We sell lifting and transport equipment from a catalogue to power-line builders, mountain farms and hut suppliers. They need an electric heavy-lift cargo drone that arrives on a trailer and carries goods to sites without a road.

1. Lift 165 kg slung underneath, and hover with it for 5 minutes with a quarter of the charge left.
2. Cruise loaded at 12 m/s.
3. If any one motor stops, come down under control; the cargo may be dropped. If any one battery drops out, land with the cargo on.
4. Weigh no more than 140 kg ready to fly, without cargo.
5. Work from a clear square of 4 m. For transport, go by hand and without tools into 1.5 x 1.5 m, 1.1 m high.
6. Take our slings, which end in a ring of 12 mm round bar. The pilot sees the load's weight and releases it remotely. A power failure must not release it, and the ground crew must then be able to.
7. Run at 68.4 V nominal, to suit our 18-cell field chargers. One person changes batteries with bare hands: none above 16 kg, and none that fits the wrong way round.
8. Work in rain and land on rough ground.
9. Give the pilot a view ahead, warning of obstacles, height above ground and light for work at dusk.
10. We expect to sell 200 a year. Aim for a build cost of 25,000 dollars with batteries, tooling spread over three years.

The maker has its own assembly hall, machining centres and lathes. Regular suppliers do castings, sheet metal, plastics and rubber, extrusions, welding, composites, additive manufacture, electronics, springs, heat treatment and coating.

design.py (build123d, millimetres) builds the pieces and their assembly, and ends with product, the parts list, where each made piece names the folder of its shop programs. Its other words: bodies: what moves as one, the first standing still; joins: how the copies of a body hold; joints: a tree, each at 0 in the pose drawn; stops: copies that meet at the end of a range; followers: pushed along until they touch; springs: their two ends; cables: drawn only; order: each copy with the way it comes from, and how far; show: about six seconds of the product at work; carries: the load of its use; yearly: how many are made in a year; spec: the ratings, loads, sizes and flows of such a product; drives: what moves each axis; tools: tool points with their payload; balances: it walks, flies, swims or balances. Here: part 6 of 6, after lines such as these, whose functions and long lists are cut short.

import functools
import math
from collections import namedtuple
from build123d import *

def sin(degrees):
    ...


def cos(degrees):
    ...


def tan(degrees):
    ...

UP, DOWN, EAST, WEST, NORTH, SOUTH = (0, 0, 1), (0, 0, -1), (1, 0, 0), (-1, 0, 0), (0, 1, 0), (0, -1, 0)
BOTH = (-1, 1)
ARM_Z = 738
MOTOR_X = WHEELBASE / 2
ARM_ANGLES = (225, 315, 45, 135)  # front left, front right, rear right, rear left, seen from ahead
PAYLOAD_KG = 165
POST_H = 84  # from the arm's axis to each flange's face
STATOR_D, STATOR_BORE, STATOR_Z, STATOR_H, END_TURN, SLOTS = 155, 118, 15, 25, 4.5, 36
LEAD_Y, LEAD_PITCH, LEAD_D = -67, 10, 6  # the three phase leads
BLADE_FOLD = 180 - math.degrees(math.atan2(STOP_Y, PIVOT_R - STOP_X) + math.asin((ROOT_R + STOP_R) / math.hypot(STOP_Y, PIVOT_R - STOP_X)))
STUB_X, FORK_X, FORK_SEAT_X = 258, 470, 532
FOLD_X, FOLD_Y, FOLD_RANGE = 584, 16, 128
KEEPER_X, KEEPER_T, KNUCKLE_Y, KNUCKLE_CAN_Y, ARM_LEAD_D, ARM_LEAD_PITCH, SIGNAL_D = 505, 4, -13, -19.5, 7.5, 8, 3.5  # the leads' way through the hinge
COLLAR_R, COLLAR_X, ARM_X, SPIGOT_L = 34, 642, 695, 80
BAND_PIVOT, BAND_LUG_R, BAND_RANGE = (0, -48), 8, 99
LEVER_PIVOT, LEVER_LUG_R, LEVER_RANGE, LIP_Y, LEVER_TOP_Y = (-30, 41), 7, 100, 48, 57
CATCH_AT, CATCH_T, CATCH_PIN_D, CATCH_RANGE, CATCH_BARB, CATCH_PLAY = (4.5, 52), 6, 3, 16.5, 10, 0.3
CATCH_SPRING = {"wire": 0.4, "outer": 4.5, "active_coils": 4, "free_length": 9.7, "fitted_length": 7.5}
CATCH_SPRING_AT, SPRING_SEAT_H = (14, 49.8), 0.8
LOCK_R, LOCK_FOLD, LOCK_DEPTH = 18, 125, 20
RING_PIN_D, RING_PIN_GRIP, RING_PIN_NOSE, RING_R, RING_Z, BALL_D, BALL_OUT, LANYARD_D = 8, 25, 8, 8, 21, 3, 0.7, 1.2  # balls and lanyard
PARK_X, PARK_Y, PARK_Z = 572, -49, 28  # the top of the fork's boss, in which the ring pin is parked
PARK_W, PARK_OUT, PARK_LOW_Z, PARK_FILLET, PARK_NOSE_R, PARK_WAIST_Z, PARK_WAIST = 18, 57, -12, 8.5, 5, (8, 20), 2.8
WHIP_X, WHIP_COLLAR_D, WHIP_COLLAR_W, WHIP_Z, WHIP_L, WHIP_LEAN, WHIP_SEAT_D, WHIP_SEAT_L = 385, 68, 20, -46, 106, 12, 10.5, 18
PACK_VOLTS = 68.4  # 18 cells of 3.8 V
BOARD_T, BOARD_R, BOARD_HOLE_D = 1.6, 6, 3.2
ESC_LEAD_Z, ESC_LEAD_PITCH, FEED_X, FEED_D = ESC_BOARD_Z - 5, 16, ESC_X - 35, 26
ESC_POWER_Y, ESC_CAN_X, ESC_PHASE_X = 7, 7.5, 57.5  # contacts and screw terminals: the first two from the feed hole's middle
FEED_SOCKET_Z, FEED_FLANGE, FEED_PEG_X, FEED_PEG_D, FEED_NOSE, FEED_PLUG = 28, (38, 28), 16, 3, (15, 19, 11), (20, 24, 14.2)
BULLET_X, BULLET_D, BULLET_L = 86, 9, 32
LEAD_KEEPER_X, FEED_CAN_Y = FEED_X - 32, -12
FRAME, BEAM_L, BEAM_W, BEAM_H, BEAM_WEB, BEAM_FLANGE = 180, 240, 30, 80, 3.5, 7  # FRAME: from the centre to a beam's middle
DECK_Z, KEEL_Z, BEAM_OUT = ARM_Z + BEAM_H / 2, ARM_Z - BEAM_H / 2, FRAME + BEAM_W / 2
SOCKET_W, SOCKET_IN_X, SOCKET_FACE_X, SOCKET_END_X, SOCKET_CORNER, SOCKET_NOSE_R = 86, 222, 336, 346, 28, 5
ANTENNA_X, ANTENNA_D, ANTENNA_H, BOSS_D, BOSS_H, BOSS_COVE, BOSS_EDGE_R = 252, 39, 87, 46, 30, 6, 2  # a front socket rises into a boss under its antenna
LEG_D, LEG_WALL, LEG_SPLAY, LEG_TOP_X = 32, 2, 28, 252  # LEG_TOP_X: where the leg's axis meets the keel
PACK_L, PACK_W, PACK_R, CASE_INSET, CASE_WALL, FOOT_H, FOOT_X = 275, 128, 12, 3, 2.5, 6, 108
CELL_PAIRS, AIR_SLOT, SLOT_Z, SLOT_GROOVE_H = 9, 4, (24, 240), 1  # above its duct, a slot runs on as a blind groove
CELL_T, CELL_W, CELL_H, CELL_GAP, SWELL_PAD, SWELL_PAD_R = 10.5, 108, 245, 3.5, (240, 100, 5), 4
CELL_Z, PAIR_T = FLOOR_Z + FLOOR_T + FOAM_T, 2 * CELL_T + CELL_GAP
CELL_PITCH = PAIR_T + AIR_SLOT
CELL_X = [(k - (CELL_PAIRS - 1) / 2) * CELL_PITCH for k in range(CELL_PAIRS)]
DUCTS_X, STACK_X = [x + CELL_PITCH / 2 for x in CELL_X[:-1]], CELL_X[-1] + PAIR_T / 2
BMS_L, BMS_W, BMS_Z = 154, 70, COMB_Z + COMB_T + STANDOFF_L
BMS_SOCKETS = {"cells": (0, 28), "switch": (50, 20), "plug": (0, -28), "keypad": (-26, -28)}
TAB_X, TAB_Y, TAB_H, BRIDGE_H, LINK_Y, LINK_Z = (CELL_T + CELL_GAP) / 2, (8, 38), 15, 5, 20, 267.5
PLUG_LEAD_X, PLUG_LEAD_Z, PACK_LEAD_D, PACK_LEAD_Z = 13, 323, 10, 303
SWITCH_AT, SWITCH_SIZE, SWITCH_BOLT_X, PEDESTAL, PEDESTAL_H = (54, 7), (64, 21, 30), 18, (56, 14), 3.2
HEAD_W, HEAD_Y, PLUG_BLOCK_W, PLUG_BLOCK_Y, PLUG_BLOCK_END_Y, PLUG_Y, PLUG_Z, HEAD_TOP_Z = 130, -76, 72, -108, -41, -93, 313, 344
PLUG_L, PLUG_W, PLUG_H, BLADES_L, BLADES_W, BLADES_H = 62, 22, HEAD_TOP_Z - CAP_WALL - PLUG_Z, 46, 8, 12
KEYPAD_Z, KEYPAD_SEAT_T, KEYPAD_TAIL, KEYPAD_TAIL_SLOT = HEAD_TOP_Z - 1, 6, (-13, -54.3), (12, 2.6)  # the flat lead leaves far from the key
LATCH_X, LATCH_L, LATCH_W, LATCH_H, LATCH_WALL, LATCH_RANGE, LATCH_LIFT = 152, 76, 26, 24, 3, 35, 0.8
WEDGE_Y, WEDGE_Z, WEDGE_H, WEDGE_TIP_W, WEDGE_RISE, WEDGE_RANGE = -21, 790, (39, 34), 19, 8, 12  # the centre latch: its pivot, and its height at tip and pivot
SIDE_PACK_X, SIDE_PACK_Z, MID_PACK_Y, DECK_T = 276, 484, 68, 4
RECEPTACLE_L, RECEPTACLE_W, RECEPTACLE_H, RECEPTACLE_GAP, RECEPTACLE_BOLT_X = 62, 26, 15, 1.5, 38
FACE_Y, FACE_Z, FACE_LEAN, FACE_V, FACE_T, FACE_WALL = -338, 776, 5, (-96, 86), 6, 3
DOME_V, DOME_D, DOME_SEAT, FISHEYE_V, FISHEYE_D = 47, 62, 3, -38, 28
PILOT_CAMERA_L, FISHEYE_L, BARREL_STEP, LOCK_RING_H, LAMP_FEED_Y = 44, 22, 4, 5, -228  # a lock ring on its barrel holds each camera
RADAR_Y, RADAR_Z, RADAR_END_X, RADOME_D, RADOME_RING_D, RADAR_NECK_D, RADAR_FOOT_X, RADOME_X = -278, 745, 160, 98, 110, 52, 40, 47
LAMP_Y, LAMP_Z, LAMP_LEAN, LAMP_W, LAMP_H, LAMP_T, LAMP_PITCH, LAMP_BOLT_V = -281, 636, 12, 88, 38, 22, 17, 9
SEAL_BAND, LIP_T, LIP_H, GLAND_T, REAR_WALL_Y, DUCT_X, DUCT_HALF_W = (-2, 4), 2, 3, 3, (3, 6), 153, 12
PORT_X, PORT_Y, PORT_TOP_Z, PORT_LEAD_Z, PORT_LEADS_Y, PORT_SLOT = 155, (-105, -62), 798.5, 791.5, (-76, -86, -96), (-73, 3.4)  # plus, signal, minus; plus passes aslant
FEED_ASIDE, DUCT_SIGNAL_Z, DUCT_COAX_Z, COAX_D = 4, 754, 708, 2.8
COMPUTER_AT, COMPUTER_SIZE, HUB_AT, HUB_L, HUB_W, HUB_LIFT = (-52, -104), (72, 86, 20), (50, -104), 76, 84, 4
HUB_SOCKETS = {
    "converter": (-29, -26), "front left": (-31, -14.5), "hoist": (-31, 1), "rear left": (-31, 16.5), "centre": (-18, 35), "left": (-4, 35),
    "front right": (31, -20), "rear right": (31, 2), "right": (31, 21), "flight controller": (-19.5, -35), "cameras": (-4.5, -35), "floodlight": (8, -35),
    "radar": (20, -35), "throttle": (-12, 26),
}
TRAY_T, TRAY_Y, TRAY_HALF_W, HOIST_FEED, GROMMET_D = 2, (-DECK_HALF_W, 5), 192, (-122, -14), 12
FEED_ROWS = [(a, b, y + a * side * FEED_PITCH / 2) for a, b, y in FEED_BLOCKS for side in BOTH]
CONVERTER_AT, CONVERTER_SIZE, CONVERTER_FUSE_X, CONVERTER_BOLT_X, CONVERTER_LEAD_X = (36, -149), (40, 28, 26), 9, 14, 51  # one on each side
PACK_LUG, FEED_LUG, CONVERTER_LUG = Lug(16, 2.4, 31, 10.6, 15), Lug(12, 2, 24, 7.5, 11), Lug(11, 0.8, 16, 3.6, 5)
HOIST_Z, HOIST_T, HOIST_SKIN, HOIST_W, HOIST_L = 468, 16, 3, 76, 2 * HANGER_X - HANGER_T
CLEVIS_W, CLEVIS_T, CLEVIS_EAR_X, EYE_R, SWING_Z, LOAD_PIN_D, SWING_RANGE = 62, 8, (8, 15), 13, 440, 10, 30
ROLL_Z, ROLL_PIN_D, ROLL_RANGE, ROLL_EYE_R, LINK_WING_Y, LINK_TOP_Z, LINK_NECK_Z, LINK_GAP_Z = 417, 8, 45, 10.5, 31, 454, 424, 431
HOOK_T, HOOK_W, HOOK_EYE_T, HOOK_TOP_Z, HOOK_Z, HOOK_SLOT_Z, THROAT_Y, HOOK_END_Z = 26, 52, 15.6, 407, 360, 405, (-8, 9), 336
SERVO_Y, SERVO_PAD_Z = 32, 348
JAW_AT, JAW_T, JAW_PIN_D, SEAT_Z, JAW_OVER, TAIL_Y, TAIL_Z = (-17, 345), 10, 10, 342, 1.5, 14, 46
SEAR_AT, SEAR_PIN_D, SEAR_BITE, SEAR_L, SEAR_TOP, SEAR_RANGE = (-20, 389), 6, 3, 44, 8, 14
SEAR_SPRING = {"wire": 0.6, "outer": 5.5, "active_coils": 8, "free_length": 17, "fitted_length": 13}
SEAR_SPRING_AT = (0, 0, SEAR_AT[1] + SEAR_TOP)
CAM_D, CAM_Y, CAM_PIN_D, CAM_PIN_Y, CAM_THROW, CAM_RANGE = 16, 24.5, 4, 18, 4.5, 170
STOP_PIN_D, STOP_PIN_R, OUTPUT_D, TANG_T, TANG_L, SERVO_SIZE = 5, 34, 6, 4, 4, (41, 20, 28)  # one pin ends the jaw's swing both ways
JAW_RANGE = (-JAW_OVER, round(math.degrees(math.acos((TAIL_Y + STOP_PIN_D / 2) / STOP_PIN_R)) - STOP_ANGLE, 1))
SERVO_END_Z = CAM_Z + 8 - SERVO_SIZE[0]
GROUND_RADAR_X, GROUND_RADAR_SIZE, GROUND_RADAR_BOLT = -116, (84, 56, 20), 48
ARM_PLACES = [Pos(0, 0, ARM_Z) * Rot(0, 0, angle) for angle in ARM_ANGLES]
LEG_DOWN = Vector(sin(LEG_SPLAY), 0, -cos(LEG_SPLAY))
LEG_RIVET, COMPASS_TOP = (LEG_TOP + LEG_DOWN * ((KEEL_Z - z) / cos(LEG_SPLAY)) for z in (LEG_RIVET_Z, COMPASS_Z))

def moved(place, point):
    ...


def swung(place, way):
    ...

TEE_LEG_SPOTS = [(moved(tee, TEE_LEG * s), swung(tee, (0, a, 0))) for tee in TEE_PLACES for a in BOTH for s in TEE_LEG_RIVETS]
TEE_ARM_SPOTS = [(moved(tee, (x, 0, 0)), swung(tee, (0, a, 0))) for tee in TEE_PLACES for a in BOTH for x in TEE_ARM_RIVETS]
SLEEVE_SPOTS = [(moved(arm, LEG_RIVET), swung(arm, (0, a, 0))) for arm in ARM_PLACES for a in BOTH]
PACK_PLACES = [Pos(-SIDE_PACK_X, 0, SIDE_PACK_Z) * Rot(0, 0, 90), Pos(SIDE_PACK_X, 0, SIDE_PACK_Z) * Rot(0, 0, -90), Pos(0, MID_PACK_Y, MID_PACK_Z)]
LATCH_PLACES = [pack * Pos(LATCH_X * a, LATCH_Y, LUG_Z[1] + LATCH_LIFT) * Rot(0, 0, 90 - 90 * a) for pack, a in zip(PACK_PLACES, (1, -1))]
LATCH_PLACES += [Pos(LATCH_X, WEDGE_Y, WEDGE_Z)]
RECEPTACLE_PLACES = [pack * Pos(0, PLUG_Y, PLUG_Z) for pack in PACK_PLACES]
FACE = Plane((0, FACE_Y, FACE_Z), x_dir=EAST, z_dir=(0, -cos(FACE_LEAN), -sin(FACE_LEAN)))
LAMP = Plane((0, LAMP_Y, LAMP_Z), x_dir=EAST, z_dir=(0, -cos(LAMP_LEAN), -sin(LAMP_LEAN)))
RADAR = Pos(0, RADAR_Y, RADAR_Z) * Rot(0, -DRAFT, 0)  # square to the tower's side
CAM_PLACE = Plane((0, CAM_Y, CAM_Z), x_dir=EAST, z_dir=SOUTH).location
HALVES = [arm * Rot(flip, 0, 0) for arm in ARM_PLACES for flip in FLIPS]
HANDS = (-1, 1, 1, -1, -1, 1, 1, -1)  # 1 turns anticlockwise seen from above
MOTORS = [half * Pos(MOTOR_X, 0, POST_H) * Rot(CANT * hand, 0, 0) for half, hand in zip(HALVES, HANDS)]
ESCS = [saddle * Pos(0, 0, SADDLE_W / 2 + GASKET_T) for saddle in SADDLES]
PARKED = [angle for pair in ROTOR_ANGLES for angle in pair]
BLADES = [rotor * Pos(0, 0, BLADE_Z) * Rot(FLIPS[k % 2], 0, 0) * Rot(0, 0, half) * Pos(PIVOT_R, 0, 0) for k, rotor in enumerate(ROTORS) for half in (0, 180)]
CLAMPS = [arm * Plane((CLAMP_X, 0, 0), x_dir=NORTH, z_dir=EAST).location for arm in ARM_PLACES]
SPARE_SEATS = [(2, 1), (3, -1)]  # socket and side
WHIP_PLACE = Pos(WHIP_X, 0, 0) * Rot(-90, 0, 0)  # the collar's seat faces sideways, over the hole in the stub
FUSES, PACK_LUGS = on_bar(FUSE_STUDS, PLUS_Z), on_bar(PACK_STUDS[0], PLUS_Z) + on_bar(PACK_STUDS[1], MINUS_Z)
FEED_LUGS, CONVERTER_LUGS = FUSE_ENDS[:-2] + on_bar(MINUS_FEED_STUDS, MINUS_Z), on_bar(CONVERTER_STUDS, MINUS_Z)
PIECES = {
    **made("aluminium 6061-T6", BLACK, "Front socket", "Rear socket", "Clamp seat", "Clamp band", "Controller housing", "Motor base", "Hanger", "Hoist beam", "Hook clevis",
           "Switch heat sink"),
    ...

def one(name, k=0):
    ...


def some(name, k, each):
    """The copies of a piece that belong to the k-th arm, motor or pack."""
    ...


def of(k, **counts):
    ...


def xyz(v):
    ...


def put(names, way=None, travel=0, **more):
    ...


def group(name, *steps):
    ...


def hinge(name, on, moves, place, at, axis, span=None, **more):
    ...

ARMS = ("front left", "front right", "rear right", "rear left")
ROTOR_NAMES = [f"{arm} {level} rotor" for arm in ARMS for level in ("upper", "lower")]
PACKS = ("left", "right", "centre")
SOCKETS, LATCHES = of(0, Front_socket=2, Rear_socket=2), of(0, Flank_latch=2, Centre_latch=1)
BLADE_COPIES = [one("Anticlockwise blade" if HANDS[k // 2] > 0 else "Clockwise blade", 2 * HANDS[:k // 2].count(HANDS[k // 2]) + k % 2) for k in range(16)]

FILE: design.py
BLADE_NAMES = [f"{ROTOR_NAMES[k // 2]} blade {k % 2 + 1}" for k in range(16)]
HOME = Location()
bodies, joins, joints, stops, drives, springs = {"frame": ["Front beam-1"]}, [], [], [], [], []

# Folded, both blades of a rotor lie side by side and point back along the arm.
STOWED = [{ROTOR_NAMES[k]: (ARM_ANGLES[k // 2] + 90 - PARKED[k] + 180) % 360 - 180, BLADE_NAMES[2 * k]: 88, BLADE_NAMES[2 * k + 1]: -88} for k in range(8)]
ALL_STOWED = {joint: angle for pose in STOWED for joint, angle in pose.items()}

for i, (arm, place, clamp) in enumerate(zip(ARMS, ARM_PLACES, CLAMPS)):
    bodies[f"{arm} arm"] = of(i, Hinge_tongue=1, Hinge_bush=2, Arm_tube=1, Arm_key_screw=1, Lead_keeper=1, Controller_saddle=2, Feed_socket=2, Tube_insert=1,
                              Motor_post=1, Motor_nut=8, Post_stud=2, Post_cover=1, Post_screw=2, Saddle_screw=4, Tie_eye=1, Eye_washer=1, Eye_nut=1,
                              Controller_housing=2, Thermal_pad=2, Controller_board=2, Feed_plug=2,
                              Board_screw=8, Position_lamp_lens=2, Lead_seal=6, Phase_connector=6, Controller_gasket=2, Controller_screw=8, Motor_base=2,
                              Motor_screw=8, Stator=2, Bearing_outer_ring=4)
    bodies[f"{arm} band"], bodies[f"{arm} catch"] = of(i, Clamp_band=1, Draw_pin=1), of(i, Lever_catch=1)
    bodies[f"{arm} lever"] = [*of(i, Clamp_lever=1, Draw_bolt=1, Draw_nut=1, Catch_pin=1, Catch_spring=1), one("Clamp pin", 2 * i + 1)]
    unlatched = {f"{arm} catch": CATCH_RANGE, f"{arm} lever": 60}
    joints += [
        hinge(f"{arm} lever", "frame", f"{arm} lever", clamp, (*LEVER_PIVOT, 0), UP, [0, LEVER_RANGE], holds_by=of(i, Lever_catch=1, Clamp_band=1),
              after={f"{arm} catch": CATCH_RANGE}),
        hinge(f"{arm} catch", f"{arm} lever", f"{arm} catch", clamp, (*CATCH_AT, 0), DOWN, [0, CATCH_RANGE]),
        hinge(f"{arm} band", "frame", f"{arm} band", clamp, (*BAND_PIVOT, 0), DOWN, [0, BAND_RANGE], holds_by=of(i, Draw_bolt=1, Draw_pin=1), after=unlatched),
        hinge(f"{arm} fold", "frame", f"{arm} arm", place, (FOLD_X, FOLD_Y, 0), UP, [0, FOLD_RANGE], holds_by=[one("Clamp band", i), one("Hinge tongue", i)],
              after={**unlatched, f"{arm} band": BAND_RANGE, **ALL_STOWED}),
    ]
    springs.append({"copy": one("Catch spring", i), "from": [f"{arm} lever", xyz(moved(clamp, (*CATCH_SPRING_AT, 0)))],
                    "to": [f"{arm} catch", xyz(moved(clamp, (CATCH_SPRING_AT[0], CATCH_SPRING_AT[1] + CATCH_SPRING["fitted_length"], 0)))]})
    stops += [{"joint": f"{arm} fold", "at": at, "between": [one("Hinge tongue", i), one("Hinge fork", i)]} for at in (0, FOLD_RANGE)]
    stops += [{"joint": f"{arm} catch", "at": at, "between": of(i, Lever_catch=1, Clamp_lever=1)} for at in (0, CATCH_RANGE)]
    joins += [[one(a, i), one(b, i), "glue"] for a, b in (
        ("Hinge fork", "Stub tube"), ("Whip collar", "Stub tube"), ("Radio whip", "Whip collar"), ("Cable keeper", "Stub tube"),
        ("Lead keeper", "Arm tube"), ("Arm tube", "Hinge tongue"), ("Tube insert", "Arm tube"), ("Motor post", "Arm tube"), ("Leg stop", "Leg sleeve"))]
    joins += [[one("Stub tube", i), SOCKETS[i], "glue"], [one("Skid", int(i in (1, 2))), one("Leg sleeve", i), "glue"]]
    joins += [[nut, one("Motor post", i), "press"] for nut in some("Motor nut", i, 8)]
    joins += [[SOCKETS[i], beam, "glue"] for beam in (("Front beam-1", "Rear beam-1")[i > 1], one("Side beam", int(i in (1, 2))))]
    joins += [[saddle, one("Arm tube", i), "clamp"] for saddle in some("Controller saddle", i, 2)]
    joins += [[bush, one("Hinge tongue", i), "press"] for bush in some("Hinge bush", i, 2)]
    joins += [
        [one("Clamp pin", 2 * i), one("Clamp seat", i), "press"], [one("Clamp pin", 2 * i + 1), one("Clamp lever", i), "press"],  # m6 in H7, with retaining compound
        [one("Draw pin", i), one("Clamp band", i), "press"], [one("Catch pin", i), one("Clamp lever", i), "press"],
        [one("Ring pin", i), one("Hinge fork", i), "snap"],
        [one("Hinge pin", i), one("Hinge fork", i), "press"], [one("Hinge circlip", i), one("Hinge pin", i), "snap"],
        [one("Leg sleeve", i), one("Leg plate", i), "weld"],  # TIG
    ]

for k, (name, motor) in enumerate(zip(ROTOR_NAMES, MOTORS)):
    bodies[name] = of(k, Motor_bell=1, Magnet_ring=1, Motor_shaft=1, Bearing_spacer=1, Shaft_washer=1, Shaft_screw=1, Bearing_inner_ring=2, Fan_cover=1, Hub_bar=1,
                      Hub_screw=4, Blade_stud=2, Blade_washer=4, Blade_ring=2, Clamp_plate=1, Blade_nut=2)
    joints.append(hinge(name, f"{ARMS[k // 2]} arm", name, motor, (0, 0, 0), (UP, DOWN)[k % 2]))
    drives.append({"joint": name, "by": [one("Stator", k), one("Magnet ring", k)], "rated": 32, "peak": 55, "speed": 2300 * 6})
    joins += [[one(a, k), one(b, k), how] for a, b, how in (
        ("Stator", "Motor base", "glue"), ("Magnet ring", "Motor bell", "glue"), ("Feed socket", "Controller saddle", "glue"), ("Feed plug", "Controller board", "solder"),
        ("Thermal pad", "Controller housing", "glue"), ("Position lamp lens", "Controller housing", "glue"))]
    joins += [[copy, one(seat, k), "press"] for piece, seat, count in (
        ("Bearing outer ring", "Motor base", 2), ("Bearing inner ring", "Motor shaft", 2),
        ("Blade stud", "Hub bar", 2), ("Lead seal", "Controller housing", 3)) for copy in some(piece, k, count)]
    for j in (2 * k, 2 * k + 1):
        bodies[BLADE_NAMES[j]] = [BLADE_COPIES[j]]
        joints.append(hinge(BLADE_NAMES[j], name, BLADE_NAMES[j], BLADES[j], (0, 0, 0), UP, [-round(BLADE_FOLD, 1), round(BLADE_FOLD, 1)],
                            holds_by=[one("Blade washer", 4 * k + j % 2), BLADE_COPIES[j]]))

for p, (name, place, latch) in enumerate(zip(PACKS, PACK_PLACES, LATCH_PLACES)):
    bodies[f"{name} pack"] = of(p, Pack_case=1, Thread_insert=4, Ridge_plug=2, Cell_floor=1, Floor_cushion=1, End_plate=2, Air_duct=len(DUCTS_X), Cell_pair=CELL_PAIRS,
                                Swell_pad=CELL_PAIRS, Cell_comb=1, Standoff=4, Monitor_board=1, Monitor_board_screw=4, Pack_cap=1, Cap_screw=4, Switch_heat_sink=1,
                                Pack_switch=1, Switch_screw=2, Pack_plug=1, Plug_screw=2, Gauge_panel=2, Keypad_seat=1, Pack_keypad=1, Plug_cover=1, Pack_handle=1, Handle_screw=2)
    bodies[f"{name} latch"], swing = [LATCHES[p]], (LATCH_RANGE, WEDGE_RANGE)[p > 1]
    joints += [
        hinge(f"{name} latch", "frame", f"{name} latch", latch, (0, 0, 0), (UP, DOWN, UP)[p], [0, swing], holds_by=[one("Friction ring", p), LATCHES[p]]),
        # A hand lifts the pack out; at home it rests by its weight, and the latch lies over its lug.
        {"name": f"{name} pack", "type": "slide", "on": "frame", "moves": f"{name} pack", "at": xyz(place.position), "axis": UP, "range": [0, 350],
         "comes_out": True, "lifts_off": True, "after": {f"{name} latch": swing}},
    ]
    # Ducts, ridge plugs, heat sink and seat are bonded with sealant. The cap is only screwed on: its skirt laps the case by 16, over a bead of non-setting mastic.
    joins += [[copy, one(seat, p), "glue"] for seat, pieces in (
        ("Pack case", of(p, Ridge_plug=2, Cell_floor=1, End_plate=2, Air_duct=len(DUCTS_X))), ("Cell floor", of(p, Floor_cushion=1)),
        ("Cell comb", of(p, End_plate=2)), ("Pack cap", of(p, Switch_heat_sink=1, Gauge_panel=2, Keypad_seat=1, Pack_keypad=1, Plug_cover=1))) for copy in pieces]
    cells = some("Cell pair", p, CELL_PAIRS)
    joins += [[pad, pair, "glue"] for pad, pair in zip(some("Swell pad", p, CELL_PAIRS), cells)]
    joins += [[pair, duct, "glue"] for k, duct in enumerate(some("Air duct", p, len(DUCTS_X))) for pair in cells[k:k + 2]]
    joins += [[copy, one("Pack case", p), "press"] for copy in of(p, Thread_insert=4)]
    stops.append({"joint": f"{name} pack", "at": 0, "between": [one("Pack case", p), ("Pack cage-1", "Pack cage-2", "Hoist beam-1")[p]]})
    stops.append({"joint": f"{name} latch", "at": swing, "between": [LATCHES[p], ("Left latch plate-1", "Right latch plate-1", "Deck-1")[p]]})

joins += [[one("Compass", s), one("Skid", s), "glue"] for s in range(2)]
joins += [[one(rivet, j), one("Skid", int(at.X > 0)), "stake"] for rivet, spots in (("Leg rivet", TEE_LEG_SPOTS), ("Sleeve rivet", SLEEVE_SPOTS)) for j, (at, _) in enumerate(spots)]
joins += [[one("Brace rivet", j), ("Front brace-1", "Rear brace-1")[at.Y > 0], "stake"] for j, (at, _) in enumerate(TEE_ARM_SPOTS)]

bodies["link"], bodies["cam"] = ["Cross link-1", "Cross pin-1", "Cross pin circlip-1"], ["Release cam-1", "Hook servo output-1"]
bodies["hook"] = of(0, Hook_body=1, Hook_servo=1, Jaw_pin=1, Jaw_pin_circlip=1, Sear_pin=1, Sear_spring=1, Servo_screw=2, Jaw_stop=1, Hook_sleeve=1, Sleeve_screw=2)
bodies["sear"], bodies["jaw"] = ["Hook sear-1"], ["Hook jaw-1"]

joints += [
    hinge("hook swing", "frame", "link", HOME, (0, 0, SWING_Z), EAST, [-SWING_RANGE, SWING_RANGE], holds_by="load"),
    hinge("hook roll", "link", "hook", HOME, (0, 0, ROLL_Z), NORTH, [-ROLL_RANGE, ROLL_RANGE], holds_by="load"),
    hinge("hook cam", "hook", "cam", CAM_PLACE, (0, 0, 0), UP, [0, CAM_RANGE]),
    hinge("hook sear", "hook", "sear", HOME, (0, *SEAR_AT), EAST, [0, SEAR_RANGE]),
    hinge("hook jaw", "hook", "jaw", HOME, (0, *JAW_AT), WEST, list(JAW_RANGE), holds_by=["Hook sear-1", "Hook jaw-1"], after={"hook cam": CAM_RANGE}),
]
followers = [{"joint": "hook sear", "between": ["Hook sear-1", "Release cam-1"], "toward": -1}]
springs.append({"copy": "Sear spring-1", "from": ["hook", [0, 0, SEAR_SPRING_AT[2] + SEAR_SPRING["fitted_length"]]], "to": ["sear", list(SEAR_SPRING_AT)]})
stops += [{"joint": "hook jaw", "at": at, "between": ["Hook jaw-1", "Jaw stop-1"]} for at in JAW_RANGE]
stops += [{"joint": "hook swing", "at": a * SWING_RANGE, "between": ["Cross link-1", "Hook clevis-1"]} for a in BOTH]
stops += [{"joint": "hook roll", "at": a * ROLL_RANGE, "between": ["Hook body-1", "Cross link-1"]} for a in BOTH]
drives.append({"joint": "hook cam", "by": ["Hook servo-1", "Hook servo output-1"], "rated": 1.5, "peak": 4.5, "speed": 300})
joins += [[pin, "Hook body-1", "press"] for pin in of(0, Sear_pin=1, Jaw_stop=1)]  # with retaining compound
joins += [[one(f"{pin} circlip"), one(pin), "snap"] for pin in ("Cross pin", "Jaw pin")]
joins += [[insert, "Bus carrier-1", "press"] for insert in some("Fuse insert", 0, 8)] + [["Latch insert-1", "Deck-1", "press"]]  # pressed in hot
joins += [[one("Duct gland", s), seat, "glue"] for s in range(2) for seat in ("Tray-1", one("Side beam", s))]
joins += [["Hood gasket-1", copy, "glue"] for copy in ["Deck-1", *some("Hood gland", 0, 2)]]
joins += [["Grommet-1", "Tray-1", "snap"], ["Radome-1", "Radar-1", "glue"]]


def motor_steps(k):
    """The bell goes on last: until then a straight driver reaches the motor's screws."""
    up, n = swung(MOTORS[k], UP), k + 1
    down, (lower, upper) = -up, ([one("Bearing outer ring", j), one("Bearing inner ring", j)] for j in (2 * k, 2 * k + 1))
    return [
        group(f"motor {n}", put(one("Motor base", k)), put(one("Stator", k), up, 40),
              group(f"spindle {n}", put(one("Motor shaft", k)), put(upper, down, 45), put(one("Bearing spacer", k), down, 30)), put(f"@spindle {n}", up, 45),
              put(lower, down, 25), put(one("Shaft washer", k), down, 10), put(one("Shaft screw", k), down, 25)),
        put(f"@motor {n}", up, 15), put(some("Motor screw", k, 4), up, 85),
        group(f"bell {n}", put(one("Motor bell", k)), put(one("Magnet ring", k), down, 35)), put(f"@bell {n}", up, 55), put(one("Fan cover", k), up, 25),
        group(f"hub {n}", put(one("Hub bar", k)), put(some("Blade stud", k, 2), down, 55)), put(f"@hub {n}", up, 15), put(some("Hub screw", k, 4), up, 45),
    ]


def controller_steps(k):
    away, along, n = swung(ESCS[k], UP), swung(ESCS[k], EAST), k + 1
    return [
        put(one("Feed socket", k), away, 20), put(one("Controller gasket", k), away, 20),
        group(f"controller {n}", put(one("Controller housing", k)), put(one("Thermal pad", k), -away, 30),
              group(f"board {n}", put(one("Controller board", k)), put(one("Feed plug", k), -away, 10)), put(f"@board {n}", -away, 25),
              put(some("Board screw", k, 4), -away, 30), put(one("Position lamp lens", k), away, 20), put(some("Lead seal", k, 3), along, 12)),
        put(f"@controller {n}", away, 15), put(some("Controller screw", k, 4), away, 55), put(some("Phase connector", k, 3), away, 40),
    ]


def arm_steps(i):
    out, side, pair = swung(ARM_PLACES[i], EAST), swung(ARM_PLACES[i], NORTH), (2 * i, 2 * i + 1)
    nuts = [put(some("Motor nut", k, 4)[j::2], path=[xyz(swung(MOTORS[k], way)) for way in ((0, 0, -10), (0, 30 * b, 0))]) for k in pair for j, b in enumerate(BOTH)]
    steps = [
        put(one("Hinge tongue", i)), put(one("Hinge bush", pair[0]), UP, 25), put(one("Hinge bush", pair[1]), DOWN, 25), put(one("Arm tube", i), out, 90),
        put(one("Arm key screw", i), DOWN, 15), put(one("Lead keeper", i), out, 340), put(one("Tube insert", i), out, 120),
        group(f"post {i + 1}", put(one("Motor post", i)), *nuts), put(f"@post {i + 1}", out, 110),
        put(one("Post stud", pair[0]), side, 20), put(one("Post stud", pair[1]), -side, 20),
        put(one("Controller saddle", pair[0]), -side, 45), put(one("Controller saddle", pair[1]), side, 45),
        put(some("Saddle screw", pair[0], 2), -side, 20), put(some("Saddle screw", pair[1], 2), side, 20),
        *[step for k in pair for step in motor_steps(k) + controller_steps(k)],
        group(f"cover {i + 1}", put(one("Post cover", i)), put(one("Tie eye", i), out, 15), put(one("Eye washer", i), -out, 10), put(one("Eye nut", i), -out, 10)),
        put(f"@cover {i + 1}", out, 145), put(one("Post screw", pair[0]), side, 15), put(one("Post screw", pair[1]), -side, 15),
    ]
    return [
        put(one("Stub tube", i), out, 100), put(one("Stub key screw", pair[0]), DOWN, 20), put(some("Pinch screw", i, 2), UP, 60), put(one("Whip collar", i), out, 170),
        put(one("Radio whip", i), -side, 20), put(one("Cable keeper", i), out, 35),
        group(f"arm {i + 1}", *steps),
        put(one("Hinge fork", i), out, 70), put(one("Stub key screw", pair[1]), DOWN, 20), put(one("Ring pin", i), UP, 40),
        put(f"@arm {i + 1}", side, 100), put(one("Hinge pin", i), UP, 100), put(one("Hinge circlip", i), DOWN, 10),
    ]


def clamp_steps(i):
    out, side, n = swung(ARM_PLACES[i], EAST), swung(ARM_PLACES[i], NORTH), i + 1
    return [
        put(one("Clamp seat", i), -side, 60), put(one("Seat screw", i), -side, 20),
        group(f"band {n}", put(one("Clamp band", i)), put(one("Draw pin", i), out, 40)), put(f"@band {n}", side, 60), put(one("Clamp pin", 2 * i), out, 40),
        group(f"lever {n}", put(one("Clamp lever", i)), group(f"bolt {n}", put(one("Draw bolt", i)), put(one("Draw nut", i), side, 15)),
              put(f"@bolt {n}", path=[xyz(side * -12), [0, 0, -20]])),
        put(f"@lever {n}", UP, 30), put(one("Clamp pin", 2 * i + 1), out, 40), put(one("Catch spring", i), UP, 15),
        put(one("Lever catch", i), UP, 30, turn={"at": xyz(moved(CLAMPS[i], (*CATCH_AT, 0))), "axis": xyz(-out), "angle": CATCH_RANGE - 2}), put(one("Catch pin", i), out, 40),
    ]


def blade_steps(k):
    up, washers = swung(MOTORS[k], UP), some("Blade washer", k, 4)
    return [put(washers[:2], up, 45), put(BLADE_COPIES[2 * k:2 * k + 2], up, 45), put(washers[2:], up, 30), put(some("Blade ring", k, 2), up, 30),
            put(one("Clamp plate", k), up, 30), put(some("Blade nut", k, 2), up, 20)]


def pack_steps(p):
    place, inserts, caps, gauges = PACK_PLACES[p], some("Thread insert", p, 4), some("Cap screw", p, 4), some("Gauge panel", p, 2)
    cells = [step for k in range(p * CELL_PAIRS, (p + 1) * CELL_PAIRS) for step in (
        group(f"pair {k + 1}", put(one("Cell pair", k)), put(one("Swell pad", k), DOWN, 250)), put(f"@pair {k + 1}", UP, 300))]
    return [group(
        f"pack {p + 1}", put(one("Pack case", p)), put(one("Cell floor", p), UP, 300), put(one("Floor cushion", p), UP, 300), put(some("End plate", p, 2), UP, 300),
        put(some("Air duct", p, len(DUCTS_X)), swung(place, SOUTH), 130), *cells, put(one("Cell comb", p), UP, 60), put(some("Ridge plug", p, 2), UP, 30),
        put(inserts[::2], swung(place, NORTH), 10), put(inserts[1::2], swung(place, SOUTH), 10), put(some("Standoff", p, 4), UP, 60),
        put(one("Monitor board", p), UP, 30), put(some("Monitor board screw", p, 4), UP, 30),
        group(f"cap {p + 1}", put(one("Pack cap", p)), put(one("Switch heat sink", p), swung(place, SOUTH), 50), put([one("Pack switch", p), one("Pack plug", p)], DOWN, 70),
              put(some("Plug screw", p, 2), UP, 15), put(some("Switch screw", p, 2), swung(place, SOUTH), 30),
              put(gauges[0], swung(place, WEST), 10), put(gauges[1], swung(place, EAST), 10),
              put(one("Keypad seat", p), UP, 40), put(one("Pack keypad", p), UP, 10), put(one("Plug cover", p), swung(place, SOUTH), 10),
              put(one("Pack handle", p), UP, 30), put(some("Handle screw", p, 2), UP, 40)),
        put(f"@cap {p + 1}", UP, 60), put(caps[::2], swung(place, SOUTH), 15), put(caps[1::2], swung(place, NORTH), 15)),
        put(f"@pack {p + 1}", UP, 380), put(LATCHES[p], UP, 40), put(one("Friction ring", p), UP, 20), put(one("Latch washer", p), UP, 15),
        put(one("Latch screw", p) if p < 2 else "Centre latch screw-1", UP, 60)]


def skid_steps(s):
    """One skid with its two tees and two sockets; s is 0 on the left."""
    steps = [put(one("Skid", s))]
    for tee, i in ((s, (0, 1)[s]), (2 + s, (3, 2)[s])):
        up = swung(ARM_PLACES[i], -LEG_DOWN)
        steps += [put(one("Compass", s), up, 680)] * (i == s)
        for j, shell in enumerate(("Left tee shell", "Right tee shell"), 2 * tee):
            steps += [put(one(shell, tee), TEE_LEG_SPOTS[2 * j][1], 25), put(some("Leg rivet", j, 2), TEE_LEG_SPOTS[2 * j][1], 20)]
        steps += [group(f"leg socket {i + 1}", put(one("Leg plate", i)), put(one("Leg sleeve", i), DOWN, 10), put(one("Leg stop", i), -up, 70)),
                  put(f"@leg socket {i + 1}", up, 60),
                  *[put(one("Sleeve rivet", j), SLEEVE_SPOTS[j][1], 20) for j in (2 * i, 2 * i + 1)]]
    return group(f"skid {s + 1}", *steps)


def terminal_steps(first, count):
    return [put([one(name, first + j) for j in range(count)], UP, 90) for name in ("Terminal washer", "Terminal screw")]


FORWARD = FACE.z_dir
order = [
    put("Front beam-1"), put(SOCKETS[0], WEST, 70), put(SOCKETS[1], EAST, 70), put(some("Tenon screw", 0, 4), SOUTH, 25),
    put(some("Side beam", 0, 2), NORTH, 70),
    group("rear frame", put("Rear beam-1"), put(SOCKETS[2], EAST, 70), put(SOCKETS[3], WEST, 70), put(some("Tenon screw", 1, 4), NORTH, 25)),
    put("@rear frame", NORTH, 70),
    put(some("Tenon screw", 2, 4), WEST, 25), put(some("Tenon screw", 3, 4), EAST, 25), put(some("Socket top screw", 0, len(SPARE_SEATS)), UP, 15),
    *[put(some("Socket side screw", j, 2), swung(ARM_PLACES[j // 2], (0, BOTH[j % 2], 0)), 12) for j in range(8)],
    group("landing gear", skid_steps(0), put("@skid 1"), put(["Front brace-1", "Rear brace-1"], EAST, 90), skid_steps(1), put("@skid 2", EAST, 90),
          *[put(some("Brace rivet", j, 2), out, 20) for j, (_, out) in enumerate(TEE_ARM_SPOTS[::2])]),
    put("@landing gear", DOWN, 20), put(some("Leg screw", 0, 16), DOWN, 20),
    group("hook", put("Hook body-1"), put("Release cam-1", NORTH, 20), put("Sear spring-1", path=[[0, 0, -15], [0, -40, 0]]), put("Hook sear-1", SOUTH, 70),
          put("Sear pin-1", EAST, 35), put("Jaw stop-1", EAST, 35), put("Hook jaw-1", DOWN, 60), put("Jaw pin-1", EAST, 35), put("Jaw pin circlip-1", WEST, 10),
          put(["Hook servo-1", "Hook servo output-1"], NORTH, 15), put(some("Servo screw", 0, 2), NORTH, 35), put("Hook sleeve-1", SOUTH, 65),
          put(some("Sleeve screw", 0, 2), SOUTH, 15), put("Cross link-1", UP, 30), put("Cross pin-1", SOUTH, 40), put("Cross pin circlip-1", NORTH, 10)),
    group("hoist", put("Hoist beam-1"), put("Hanger-1", WEST, 10), put("Hanger-2", EAST, 10), put(some("Hoist screw", 0, 2), WEST, 30),
          put(some("Hoist screw", 1, 2), EAST, 30), put("Hook clevis-1", DOWN, 10),
          put(some("Clevis screw", 0, 4), DOWN, 45), put("@hook", DOWN, 40), put("Load pin-1", WEST, 50), put("Load pin nut-1", EAST, 20),
          put(some("Beam screw", 0, 2), SOUTH, 20), put("Ground radar-1", DOWN, 10), put(some("Ground radar screw", 0, 2), DOWN, 30)),
    put("@hoist", DOWN, 10), put(some("Hanger screw", 0, 4), UP, 100),
    *[step for p, way in enumerate((WEST, EAST)) for step in (put(one("Pack cage", p), way, 60),
            put(some("Cage screw", p, 4), path=[xyz(Vector(way) * -60), [0, 0, 100]]), put(one("Cage foot screw", p), -Vector(way), 35))],
    put(of(0, Left_pack_guide=2, Right_pack_guide=2), UP, 40), put(some("Guide screw", 0, 8), UP, 25),
    group("bus", put("Bus carrier-1"), put(some("Fuse insert", 0, 8), UP, 15), put("Minus bar-1", UP, 40), put("Bus bar-1", UP, 15), put(some("Bar screw", 0, 6), UP, 40)),
    group("power tray", put("Tray-1"), put("Grommet-1", UP, 10), put("@bus", UP, 10), put(some("Carrier screw", 0, 4), DOWN, 20), put(some("Converter", 0, 2), SOUTH, 40),
          put(some("Converter screw", 0, 4), DOWN, 15), put(of(0, Rotor_fuse=8, Converter_fuse=2, Converter_lug=2), UP, 30), *terminal_steps(0, len(FUSES) + 4),
          put(some("Cover post", 0, 4), UP, 20), put(some("Cover screw", 0, 4), DOWN, 15)),
    put("@power tray", path=[[0, 0, -160], [0, -400, 0]]), put(some("Tray screw", 0, 4), DOWN, 15),
    *[step for i in range(4) for step in arm_steps(i) + clamp_steps(i)],
    put(of(0, Cable_lug=len(PACK_LUGS), Feed_lug=len(FEED_LUGS)), UP, 90), *terminal_steps(len(FUSES) + 4, len(PACK_LUGS + FEED_LUGS)),
    put(some("Duct gland", 0, 2), UP, 90), put("Bus cover-1", UP, 40), put(some("Cover screw", 1, 4), UP, 30),
    group("deck", put("Deck-1"), put("Latch insert-1", UP, 15), put("Hood gasket-1", UP, 15)), put("@deck", UP, 100), put(some("Deck screw", 0, 4), UP, 15),
    put(some("Hood gland", 0, 2), UP, 20), put(["Flight controller-1", "Hub board-1"], UP, 20),
    put(some("Flight controller screw", 0, 4) + some("Hub board screw", 0, 4), UP, 35),
    put(["Left latch plate-1", "Right latch plate-1"], UP, 20), put(some("Latch plate screw", 0, 2), UP, 20), put(some("Pack socket", 0, 3), UP, 20),
    put(some("Flank socket screw", 0, 4) + some("Centre socket screw", 0, 2), UP, 30),
    group("nose", put("Chin-1"), group("radar", put("Radar-1"), put("Radome-1", swung(RADAR, EAST), 120)), put("@radar", swung(RADAR, EAST), 20),
          put(some("Radar screw", 0, 3), swung(RADAR, WEST), 20),
          put(["Floodlight-1", "Floodlight lens-1"], LAMP.z_dir, 40), put(some("Floodlight screw", 0, 2), WEST, 15), put(some("Floodlight screw", 1, 2), EAST, 15)),
    put("@nose", DOWN, 15), put(some("Chin screw", 0, 3), DOWN, 25),
    put("Hood-1", UP, 130), put(some("Front hood screw", 0, 2) + some("Rear hood screw", 0, 2), UP, 50),
    group("face", put("Face plate-1"), put(of(0, Pilot_camera=1, Fisheye_camera=1), FORWARD, 55), put(of(0, Pilot_camera_ring=1, Fisheye_camera_ring=1), -FORWARD, 50)),
    put("@face", FORWARD, 55), put(some("Face screw", 0, 4), FORWARD, 25),
    put(some("Satellite antenna", 0, 2), UP, 20),
    *[step for k in range(8) for step in blade_steps(k)],
    *[step for p in range(3) for step in pack_steps(p)],
]

RED, BLUE, JACKET = "#a3221c rubber", "#1d1f2b rubber", "black rubber"
THIN_D, FLAT_D, BEND = 2.8, 1.5, 3.1  # BEND: least radius in diameters


def on(body, place, *points):
    return [(body, moved(place, point[:3]), *point[3:]) for point in points]


def frame(*points):
    return on("frame", HOME, *points)


def lead(d, finish, corners):
    """A cable through corners (body, point) or (body, point, radius), each rounded by an arc."""
    points = [corner[1] for corner in corners]
    ways = [(b - a).normalized() for a, b in zip(points, points[1:])]
    through = [(corners[0][0], points[0], ways[0])]
    for (body, here, *radius), come, go in zip(corners[1:], ways, ways[1:]):
        turn, r = come.get_angle(go), radius[0] if radius else BEND * d
        run = r * tan(turn / 2)
        middle = [(body, here + (go - come).normalized() * r * (1 / cos(turn / 2) - 1), (come + go).normalized())] if turn > 50 else []
        through += [(body, here - come * run, come), *middle, (body, here + go * run, go)] if turn > 1 else [(body, here, go)]
    through.append((corners[-1][0], points[-1], ways[-1]))
    apart = [point for point, following in zip(through, through[1:]) if (following[1] - point[1]).length > 1] + through[-1:]
    return {"d": d, "finish": finish, "through": [[body, xyz(at), xyz(way)] for body, at, way in apart]}


def slack(body, place, angle):
    """Two loose turns in the arm's tube, which give the 60 mm that folding takes."""
    turns = [(SLACK_X + k * SLACK_PITCH / 4, SLACK_R / cos(45) if 0 < k < 8 else SLACK_R, angle + 90 * k) for k in range(9)]
    return on(body, place, (TONGUE_LEAD_X + 28, *hinge_spot(angle)), *[(x, r * cos(a), r * sin(a), 32 if r > SLACK_R else 24) for x, r, a in turns])


def hinge_spot(angle):
    """Where the lead that starts its turns at this angle passes the knuckle."""
    return (KNUCKLE_CAN_Y, 0) if angle == 180 else (KNUCKLE_Y, ARM_LEAD_PITCH * (180 - angle) / 90)


def lug_end(place, lug):
    return on("frame", place, (lug.reach, 0, lug.barrel_d / 2))


def hub_rise(name):
    x, y = (middle + local for middle, local in zip(HUB_AT, HUB_SOCKETS[name]))
    return frame((x, y, HUB_TOP_Z), (x, y, HUB_TOP_Z + 14))


def hub_drop(name, lower=0):
    """From a socket of the hub down through the deck."""
    x, y = HUB_SOCKETS[name]
    return hub_rise(name) + frame(*[(104 if x > 0 else -3, HUB_AT[1] + y, z) for z in (HUB_TOP_Z + 14, UNDER_DECK_Z - lower)])


HUB_TOP_Z, UNDER_DECK_Z, COMPUTER_Z = DECK_Z + DECK_T + HUB_LIFT + BOARD_T, DECK_Z - 6, DECK_Z + DECK_T + 10
MOUTH_LEAD_X, TONGUE_LEAD_X = FORK_SEAT_X - 10, COLLAR_X - 10
SLACK_X, SLACK_PITCH, SLACK_R = 715, 118, 17

# Rails
# 68.4 V (75.6 to 78.3 V charged): three 18S 33 Ah packs, each through its own switch and fuse in the plus lead (400 A, 600 A for 10 s), 35 mm2 to the two bus bars.
#   Each rotor: a 150 A fuse on the plus bar, 2 x 16 mm2 to a controller board on its arm (88 A from the bus; 160 A in the phases, 260 A for seconds, which it
#   measures and limits), 3 x 10 mm2 to the stator; sensorless, no brake or encoder.
#   Two converters: each bolted to its own 30 A fuse, 2.5 mm2 from the minus bar.
# 12 V, 8 A: from the right converter to the hub board, which has a fuse each for the flight controller's first inlet, the pilot camera, the fisheye camera,
#   the radar, the floodlight (switched on the hub), the ground radar with the load pin, and the hook servo.
# 12 V, 0.7 A: from the left converter straight to the flight controller's second inlet. Either inlet alone keeps it flying; its buses pass the hub as bare copper.
# The signal leads of packs and controllers have no ground core that motor current could take: their CAN ports refer to the power minus, work across 25 V
#   of offset, and have a TVS array at the plug, which stands off 36 V ahead of a transceiver that bears 60 V.
# Four CAN buses: one for each diagonal pair of arms, terminated in its two last controllers; one for the packs; one for the radars and the hoist.
#   Each controller has an opto-coupled throttle line besides, which it obeys if its bus falls silent; these have a lead and plug of their own to the hub.
# Cameras: power from the hub, and Ethernet to the flight controller and its radio. Satellite antennas and whips: coax.
# Compasses: 5 V and data in one lead each, up the front legs to current-limited ports of the flight controller.
# On and off: the key on any seated pack, by way of the packs' bus.
# Stop: the flight controller disarms the controllers, and each monitor board opens its pack's switch; an aircraft has no stop button.
cables = []
for i, (arm, place) in enumerate(zip(ARMS, ARM_PLACES)):
    a, rear, body = (-1, 1, 1, -1)[i], i > 1, f"{arm} arm"
    for bar, (finish, up) in enumerate(((RED, 1), (JACKET, -1))):
        for j, side in enumerate(BOTH):
            start, aside = lug_end(FEED_LUGS[len(FEED_ROWS) * bar + 2 * i + j], FEED_LUG), FEED_ASIDE * side
            end = start[0][1]
            if rear:
                x = a * DUCT_X - aside
                start += frame((x, end.Y, end.Z), (x, 40, end.Z), (x, 105, ARM_Z + 9 * up)) + on("frame", place,
                        ((DUCT_X - a * aside) / cos(45) + a * aside, aside, 9 * up))
            else:
                start += frame((aside / cos(45) - a * end.Y, end.Y, end.Z)) + on("frame", place, (SOCKET_IN_X - 4, aside, 9 * up))
            angle, z = 180 + up * (135 if side > 0 else -45), -side * up * ESC_POWER_Y
            y, h = hinge_spot(angle)
            twist = [(270, aside, 9 * up), (320, 10 + 5 * up, 0), (365, 5, h), (WHIP_X + 20, 4, h), (FORK_X + 10, y, h)] if side > 0 else [(340, aside, 9 * up),
                    (420, y, h)]
            hinge_way = on("frame", place, *twist, (MOUTH_LEAD_X, y, h)) + on(body, place, (TONGUE_LEAD_X, y, h)) + slack(body, place, angle)
            cables.append(lead(ARM_LEAD_D, finish, start + hinge_way + on(body, place, (LEAD_KEEPER_X - 6, aside, z), (FEED_X, aside, z),
                    (FEED_X, side * FEED_SOCKET_Z, z))))
    start = hub_drop(arm) + (frame(*[(-104, -102, UNDER_DECK_Z)] * (a < 0), (a * DUCT_X, -102, DUCT_SIGNAL_Z), (a * DUCT_X, 90, DUCT_SIGNAL_Z))
                             + on("frame", place, (DUCT_X / cos(45), 0, 17)) if rear else frame(*[(-100, -115, UNDER_DECK_Z)] * (a < 0))
                             + on("frame", place, (SOCKET_IN_X - 10, 0, 17)))
    cables.append(lead(SIGNAL_D, JACKET, start + on("frame", place, (WHIP_X, 0, 17), (FORK_X - 40, -17, 8), (FORK_X + 10, KNUCKLE_CAN_Y, 0),
            (MOUTH_LEAD_X, KNUCKLE_CAN_Y, 0))
                       + on(body, place, (TONGUE_LEAD_X, KNUCKLE_CAN_Y, 0)) + slack(body, place, 180)
                       + on(body, place, (LEAD_KEEPER_X - 6, FEED_CAN_Y, 0), (FEED_X - ESC_CAN_X, FEED_CAN_Y, 0), (FEED_X - ESC_CAN_X, -FEED_SOCKET_Z, 0))))
    cables.append(lead(SIGNAL_D, JACKET, on(body, place, *[(FEED_X + ESC_CAN_X, b * FEED_SOCKET_Z, 0) for b in BOTH])))

    def to_computer(y):
        rise, face = (-102, COMPUTER_AT[0] - COMPUTER_SIZE[0] / 2) if a < 0 else (-6, COMPUTER_AT[0] + COMPUTER_SIZE[0] / 2)
        return frame((a * 128, y, UNDER_DECK_Z + 2), (rise, y, UNDER_DECK_Z + 2), (rise, y, COMPUTER_Z), (face, y, COMPUTER_Z))

    whip = (on("frame", place * WHIP_PLACE, (0, 0, WHIP_Z + 12))
            + on("frame", place, (WHIP_X, -16, 0), (WHIP_X - 35, -14, -14), (WHIP_X - 85, 0, -19)))  # round the power leads
    if rear:
        cables.append(lead(COAX_D, JACKET, whip + on("frame", place, (DUCT_X / cos(45), 0, -19))
                           + frame(*[(a * DUCT_X, y, z) for y, z in ((90, ARM_Z - 19), (50, DUCT_COAX_Z), (-108, DUCT_COAX_Z), (-108, ARM_Z + 8))]) + to_computer(-108)))
    else:
        cables.append(lead(COAX_D, JACKET, whip + on("frame", place, (SOCKET_IN_X - 12, 0, -19)) + frame((a * 159, -128, ARM_Z - 17), (a * 157, -115, ARM_Z + 10))
                           + to_computer(-113)))
        cables.append(lead(COAX_D, JACKET, on("frame", place, (ANTENNA_X, 0, BEAM_H / 2 + BOSS_H - 12), (ANTENNA_X, 0, 18.5), (SOCKET_IN_X - 10, -6 * a, 18.5))
                           + to_computer((-128, -136)[a > 0])))
        up_leg = on("frame", place, tuple(COMPASS_TOP), tuple(LEG_RIVET), (LEG_TOP_X - 20 * tan(LEG_SPLAY), -4 * a, -20), (SOCKET_IN_X - 8, -8 * a, -20))
        over = [(-124, y, UNDER_DECK_Z - 2) for y in (-159, -120)] if a < 0 else [(x, y, UNDER_DECK_Z + 2) for x, y in ((124, -159), (100, -145))]
        cables.append(lead(THIN_D, JACKET, up_leg + frame((a * 124, -159, ARM_Z - 20), *over) + to_computer(over[1][1])[1:]))
    cables.append(lead(LANYARD_D, "stainless steel", on("frame", place, *[(PARK_X + x, PARK_Y + y, PARK_Z + z) for x, y, z in (
        (RING_R + 1, 0, RING_Z), (17, -2, RING_Z - 6), (19, -4, -14), (PARK_W / 2, -3, -14))])))

for k, (half, motor, esc) in enumerate(zip(HALVES, MOTORS, ESCS)):
    body = f"{ARMS[k // 2]} arm"
    for n in (-1, 0, 1):
        y, x = n * ESC_LEAD_PITCH, -n * LEAD_PITCH
        foot = moved(half.inverse() * motor, (x, LEAD_Y, y - POST_H))
        cables.append(lead(LEAD_D, BLUE, on(body, esc, (ESC_PHASE_X, y, ESC_LEAD_Z), (BULLET_X + BULLET_L + 7, y, ESC_LEAD_Z, 24))
                           + on(body, half, (MOTOR_X - 52, foot.Y, foot.Z, 24), (*foot, 34)) + on(body, motor, (x, LEAD_Y, STATOR_Z - END_TURN))))

for p, (name, place) in enumerate(zip(PACKS, PACK_PLACES)):
    body, socket_z = f"{name} pack", RECEPTACLE_PLACES[p].position.Z
    tab_x, tab_z, board_z, high = CELL_X[-1] + TAB_X, CELL_Z + CELL_H + TAB_H, BMS_Z + BOARD_T, PACK_LEAD_Z
    (pad_x, pad_y), (tail_x, tail_y), (switch_x, switch_y) = BMS_SOCKETS["keypad"], KEYPAD_TAIL, BMS_SOCKETS["switch"]
    base_y, outlet_x = PEDESTAL_H - PACK_W / 2, PLUG_LEAD_X + 2 * BEND * PACK_LEAD_D
    inlet_y, face_y = base_y + SWITCH_SIZE[2] / 2, base_y + SWITCH_SIZE[2]
    to_plug = [[(k * PLUG_LEAD_X, y, z) for y, z in ((-25 if k else BMS_SOCKETS["plug"][1], high), (-51, PLUG_LEAD_Z), (PLUG_Y + PLUG_W / 2, PLUG_LEAD_Z))] for k in (-1, 0, 1)]
    cables += [lead(8, RED, on(body, place, *[(x + a * (CELL_PITCH / 2 - TAB_X - 0.5), LINK_Y, LINK_Z) for a in BOTH])) for x in DUCTS_X]
    cables += [
        lead(PACK_LEAD_D, JACKET, on(body, place, (-tab_x, LINK_Y, tab_z), (-tab_x, LINK_Y, high), (-PLUG_LEAD_X, LINK_Y, high), *to_plug[0])),
        lead(PACK_LEAD_D, RED, on(body, place, (tab_x, LINK_Y, tab_z), (tab_x, LINK_Y, high), (tab_x, inlet_y, high), (SWITCH_AT[0] + SWITCH_SIZE[0] / 2, inlet_y, high))),
        lead(PACK_LEAD_D, RED, on(body, place, (outlet_x, face_y, high), (outlet_x, LINK_Y, high), (PLUG_LEAD_X, LINK_Y, high), *to_plug[2])),
        lead(SIGNAL_D, JACKET, on(body, place, (*BMS_SOCKETS["cells"], board_z), (*BMS_SOCKETS["cells"], board_z + 14), (TAB_X, 51, board_z + 14),
                                  (TAB_X, 51, LINK_Z), (TAB_X, TAB_Y[1], LINK_Z))),
        lead(SIGNAL_D, JACKET, on(body, place, (switch_x, switch_y, board_z), (switch_x, switch_y, board_z + 14), (switch_x, face_y, board_z + 14))),
        lead(SIGNAL_D, JACKET, on(body, place, (*BMS_SOCKETS["plug"], board_z), *to_plug[1])),
        lead(FLAT_D, JACKET, on(body, place, (pad_x, pad_y, board_z), (pad_x, pad_y, board_z + 11), (pad_x, tail_y, board_z + 11), (pad_x, tail_y, PLUG_LEAD_Z + 4),
                                (tail_x, tail_y, KEYPAD_Z - 8), (tail_x, tail_y, KEYPAD_Z))),
    ]
    plus, minus = (lug_end(PACK_LUGS[len(PACKS) * bar + p], PACK_LUG) for bar in (0, 1))
    (_, plus_y, plus_z), (_, minus_y, minus_z) = plus[0][1], minus[0][1]
    if name == "centre":
        y, foot = MID_PACK_Y + PLUG_Y, socket_z - RECEPTACLE_H
        cables += [
            lead(PACK_LEAD_D, RED, frame((PLUG_LEAD_X, y, foot), (PLUG_LEAD_X, y, foot - 15), (0, y + 2, plus_z)) + plus),
            lead(PACK_LEAD_D, JACKET, frame((-PLUG_LEAD_X, y, foot), (-PLUG_LEAD_X, y, minus_z)) + minus),
            lead(SIGNAL_D, JACKET, hub_drop(name) + frame((0, y, UNDER_DECK_Z), (0, y, foot))),
        ]
    else:
        a, z, (red, signal, black) = BOTH[p], PORT_LEAD_Z, PORT_LEADS_Y
        x, face = SIDE_PACK_X + PLUG_Y, -RECEPTACLE_L / 2
        cables += [
            lead(PACK_LEAD_D, RED, frame((a * (x - 8), face, z + 0.5), (a * (x - 8), red, z), (a * 118, red, z), (a * 109, red - 3, plus_z), (a * 60, plus_y, plus_z)) + plus),
            lead(PACK_LEAD_D, JACKET, frame((a * (x + 8), face, z + 0.5), (a * (x + 8), black, z), (a * 127, black, z), (a * 127, minus_y, minus_z)) + minus),
            lead(SIGNAL_D, JACKET, hub_rise(name) + frame(*[(20, -74, COMPUTER_Z + 14), (-95, signal, COMPUTER_Z + 14)] * (a < 0), (a * 135, signal, z),
                    (a * x, signal, z, 23), (a * x, face, z + 1.5))),
        ]

CONVERTER_TOP_Z, NOSE_Z, GROUND_RADAR_Z, SERVO_LEAD_Y = KEEL_Z + CONVERTER_SIZE[2], HUB_TOP_Z + 14, HOIST_Z - 10, SERVO_Y + SERVO_SIZE[2] / 2
COMPUTER_FACE_Y, (COMPUTER_LEFT_X, COMPUTER_RIGHT_X) = COMPUTER_AT[1] - COMPUTER_SIZE[1] / 2, (COMPUTER_AT[0] + a * COMPUTER_SIZE[0] / 2 for a in BOTH)
CAMERAS_X, CAMERAS_Y = (middle + local for middle, local in zip(HUB_AT, HUB_SOCKETS["cameras"]))
for a, lug in zip(BOTH, CONVERTER_LUGS):
    end = lug_end(lug, CONVERTER_LUG)
    cables.append(lead(3, JACKET, frame((a * (CONVERTER_AT[0] + CONVERTER_SIZE[0] / 2), CONVERTER_AT[1], end[0][1].Z)) + end))
for a, v, back in ((-1, DOME_V, FACE_T + DOME_SEAT - PILOT_CAMERA_L), (1, FISHEYE_V, FACE_T - FISHEYE_L)):
    x = CAMERAS_X + 2 * a
    cables.append(lead(THIN_D, RED, frame((x, CAMERAS_Y, HUB_TOP_Z), (x, CAMERAS_Y, NOSE_Z + 6), (x - 12, -185, NOSE_Z + 6), (22 + 2 * a, -240, NOSE_Z + 6))
                       + on("frame", FACE.location, (6, v, back - 18), (6, v, back))))
cables += [
    lead(SIGNAL_D, RED, hub_drop("converter", 6) + frame(*[(CONVERTER_LEAD_X, CONVERTER_AT[1], z) for z in (UNDER_DECK_Z - 6, CONVERTER_TOP_Z)])),
    lead(SIGNAL_D, RED, frame(*[(-CONVERTER_LEAD_X, CONVERTER_AT[1], z) for z in (CONVERTER_TOP_Z, UNDER_DECK_Z - 8)],
                              *[(-108, -124, z) for z in (UNDER_DECK_Z - 8, COMPUTER_Z + 5)], (COMPUTER_LEFT_X, -124, COMPUTER_Z + 5))),
    *[lead(FLAT_D, JACKET, hub_rise(name) + frame((8, y, NOSE_Z), (-4, y, COMPUTER_Z + 3), (COMPUTER_RIGHT_X, y, COMPUTER_Z + 3)))
      for name, y in (("flight controller", -141), ("throttle", -80))],
    lead(SIGNAL_D, JACKET, frame((-38, COMPUTER_FACE_Y, COMPUTER_Z + 3), (-38, -180, COMPUTER_Z + 3), (-12, -240, NOSE_Z))
         + on("frame", FACE.location, (0, DOME_V, -55), (0, DOME_V, FACE_T + DOME_SEAT - PILOT_CAMERA_L))),
    lead(SIGNAL_D, JACKET, frame((-28, COMPUTER_FACE_Y, COMPUTER_Z + 3), (-28, -180, COMPUTER_Z + 3), (-4, -250, COMPUTER_Z))
         + on("frame", FACE.location, (0, FISHEYE_V, -40), (0, FISHEYE_V, FACE_T - FISHEYE_L))),
    lead(SIGNAL_D, JACKET, hub_rise("floodlight") + frame((12, -185, NOSE_Z), (4, LAMP_FEED_Y, NOSE_Z), (0, LAMP_FEED_Y, KEEL_Z + 20))
         + on("frame", LAMP.location, (0, 0, (LAMP_Y - LAMP_FEED_Y) / cos(LAMP_LEAN)), (0, 0, -LAMP_T))),
    lead(SIGNAL_D, JACKET, hub_rise("radar") + frame((24, -185, NOSE_Z), (16, -240, NOSE_Z), (10, RADAR_Y, RADAR_Z + 25), (10, RADAR_Y, RADAR_Z),
            (RADAR_FOOT_X, RADAR_Y, RADAR_Z))),
    lead(SIGNAL_D, JACKET, hub_drop("hoist", 8) + frame((*HOIST_FEED, UNDER_DECK_Z - 8),
            (*HOIST_FEED, KEEL_Z - 20), (-166, -28, KEEL_Z - 60, 30), (-166, -28, HOIST_Z + 20, 24),
                                                     (GROUND_RADAR_X, -28, HOIST_Z + 20), (GROUND_RADAR_X, -52, HOIST_Z + 20),
                                                     (GROUND_RADAR_X, -52, GROUND_RADAR_Z), (GROUND_RADAR_X, -GROUND_RADAR_SIZE[1] / 2, GROUND_RADAR_Z))),
    lead(SIGNAL_D, JACKET, frame((GROUND_RADAR_X + GROUND_RADAR_SIZE[0] / 2, -14, GROUND_RADAR_Z), (-60, -14, GROUND_RADAR_Z), (-44, 0, SWING_Z),
                                 (-CLEVIS_EAR_X[1] - 14, 0, SWING_Z))),
    lead(5, JACKET, frame((-CLEVIS_EAR_X[1] - 8, 0, SWING_Z - 9)) + on("hook", HOME, (-CLEVIS_EAR_X[1] - 8, 4, HOOK_TOP_Z - 2), (-58, 14, 376, 30), (-50, 36, 314, 24),
            (0, SERVO_LEAD_Y, 312, 18), (0, SERVO_LEAD_Y, SERVO_END_Z))),
]


def spun(turns, pose=None):
    return {name: 360 * turns * hand + (pose[name] if pose else 0) for name, hand in zip(ROTOR_NAMES, HANDS)}


product = {
    "name": "Heavy-lift coaxial cargo drone",
    "yearly": 200,  # a small maker's series: covers are moulded, metal is milled and turned
    "pieces": PIECES,
    "bodies": bodies,
    "joins": joins,
    "joints": joints,
    "stops": stops,
    "drives": drives,
    "followers": followers,
    "springs": springs,
    "tools": [{"on": "Hook jaw-1", "at": [0, 0, SEAT_Z], "payload_kg": PAYLOAD_KG}],
    "carries": [{"on": ["Hook jaw-1"], "newtons": round(PAYLOAD_KG * 9.81)}],
    "balances": True,
    "cables": cables,
    "order": order,
    "show": [
        {"move": {**spun(2), "hook swing": 20, "hook roll": 15}, "seconds": 1.2, "steady": True},
        {"move": {**spun(3), "hook swing": 0, "hook roll": 0, "hook cam": CAM_RANGE}, "seconds": 0.6, "steady": True},
        {"move": {**spun(4), "hook jaw": JAW_RANGE[1]}, "seconds": 0.6, "steady": True},
        {"move": {**spun(5, ALL_STOWED), "hook jaw": 0, **{f"{arm} catch": CATCH_RANGE for arm in ARMS}}, "seconds": 1},
        {"move": {**{name: ALL_STOWED[name] for name in BLADE_NAMES}, **{f"{arm} lever": 60 for arm in ARMS}, "hook cam": 0}, "seconds": 1},
        {"move": {f"{arm} band": BAND_RANGE for arm in ARMS}, "seconds": 0.5},
        {"move": {f"{arm} fold": LOCK_FOLD for arm in ARMS}, "seconds": 1.5},
    ],
    "spec": {"grams": 119500, "volts": PACK_VOLTS},
}
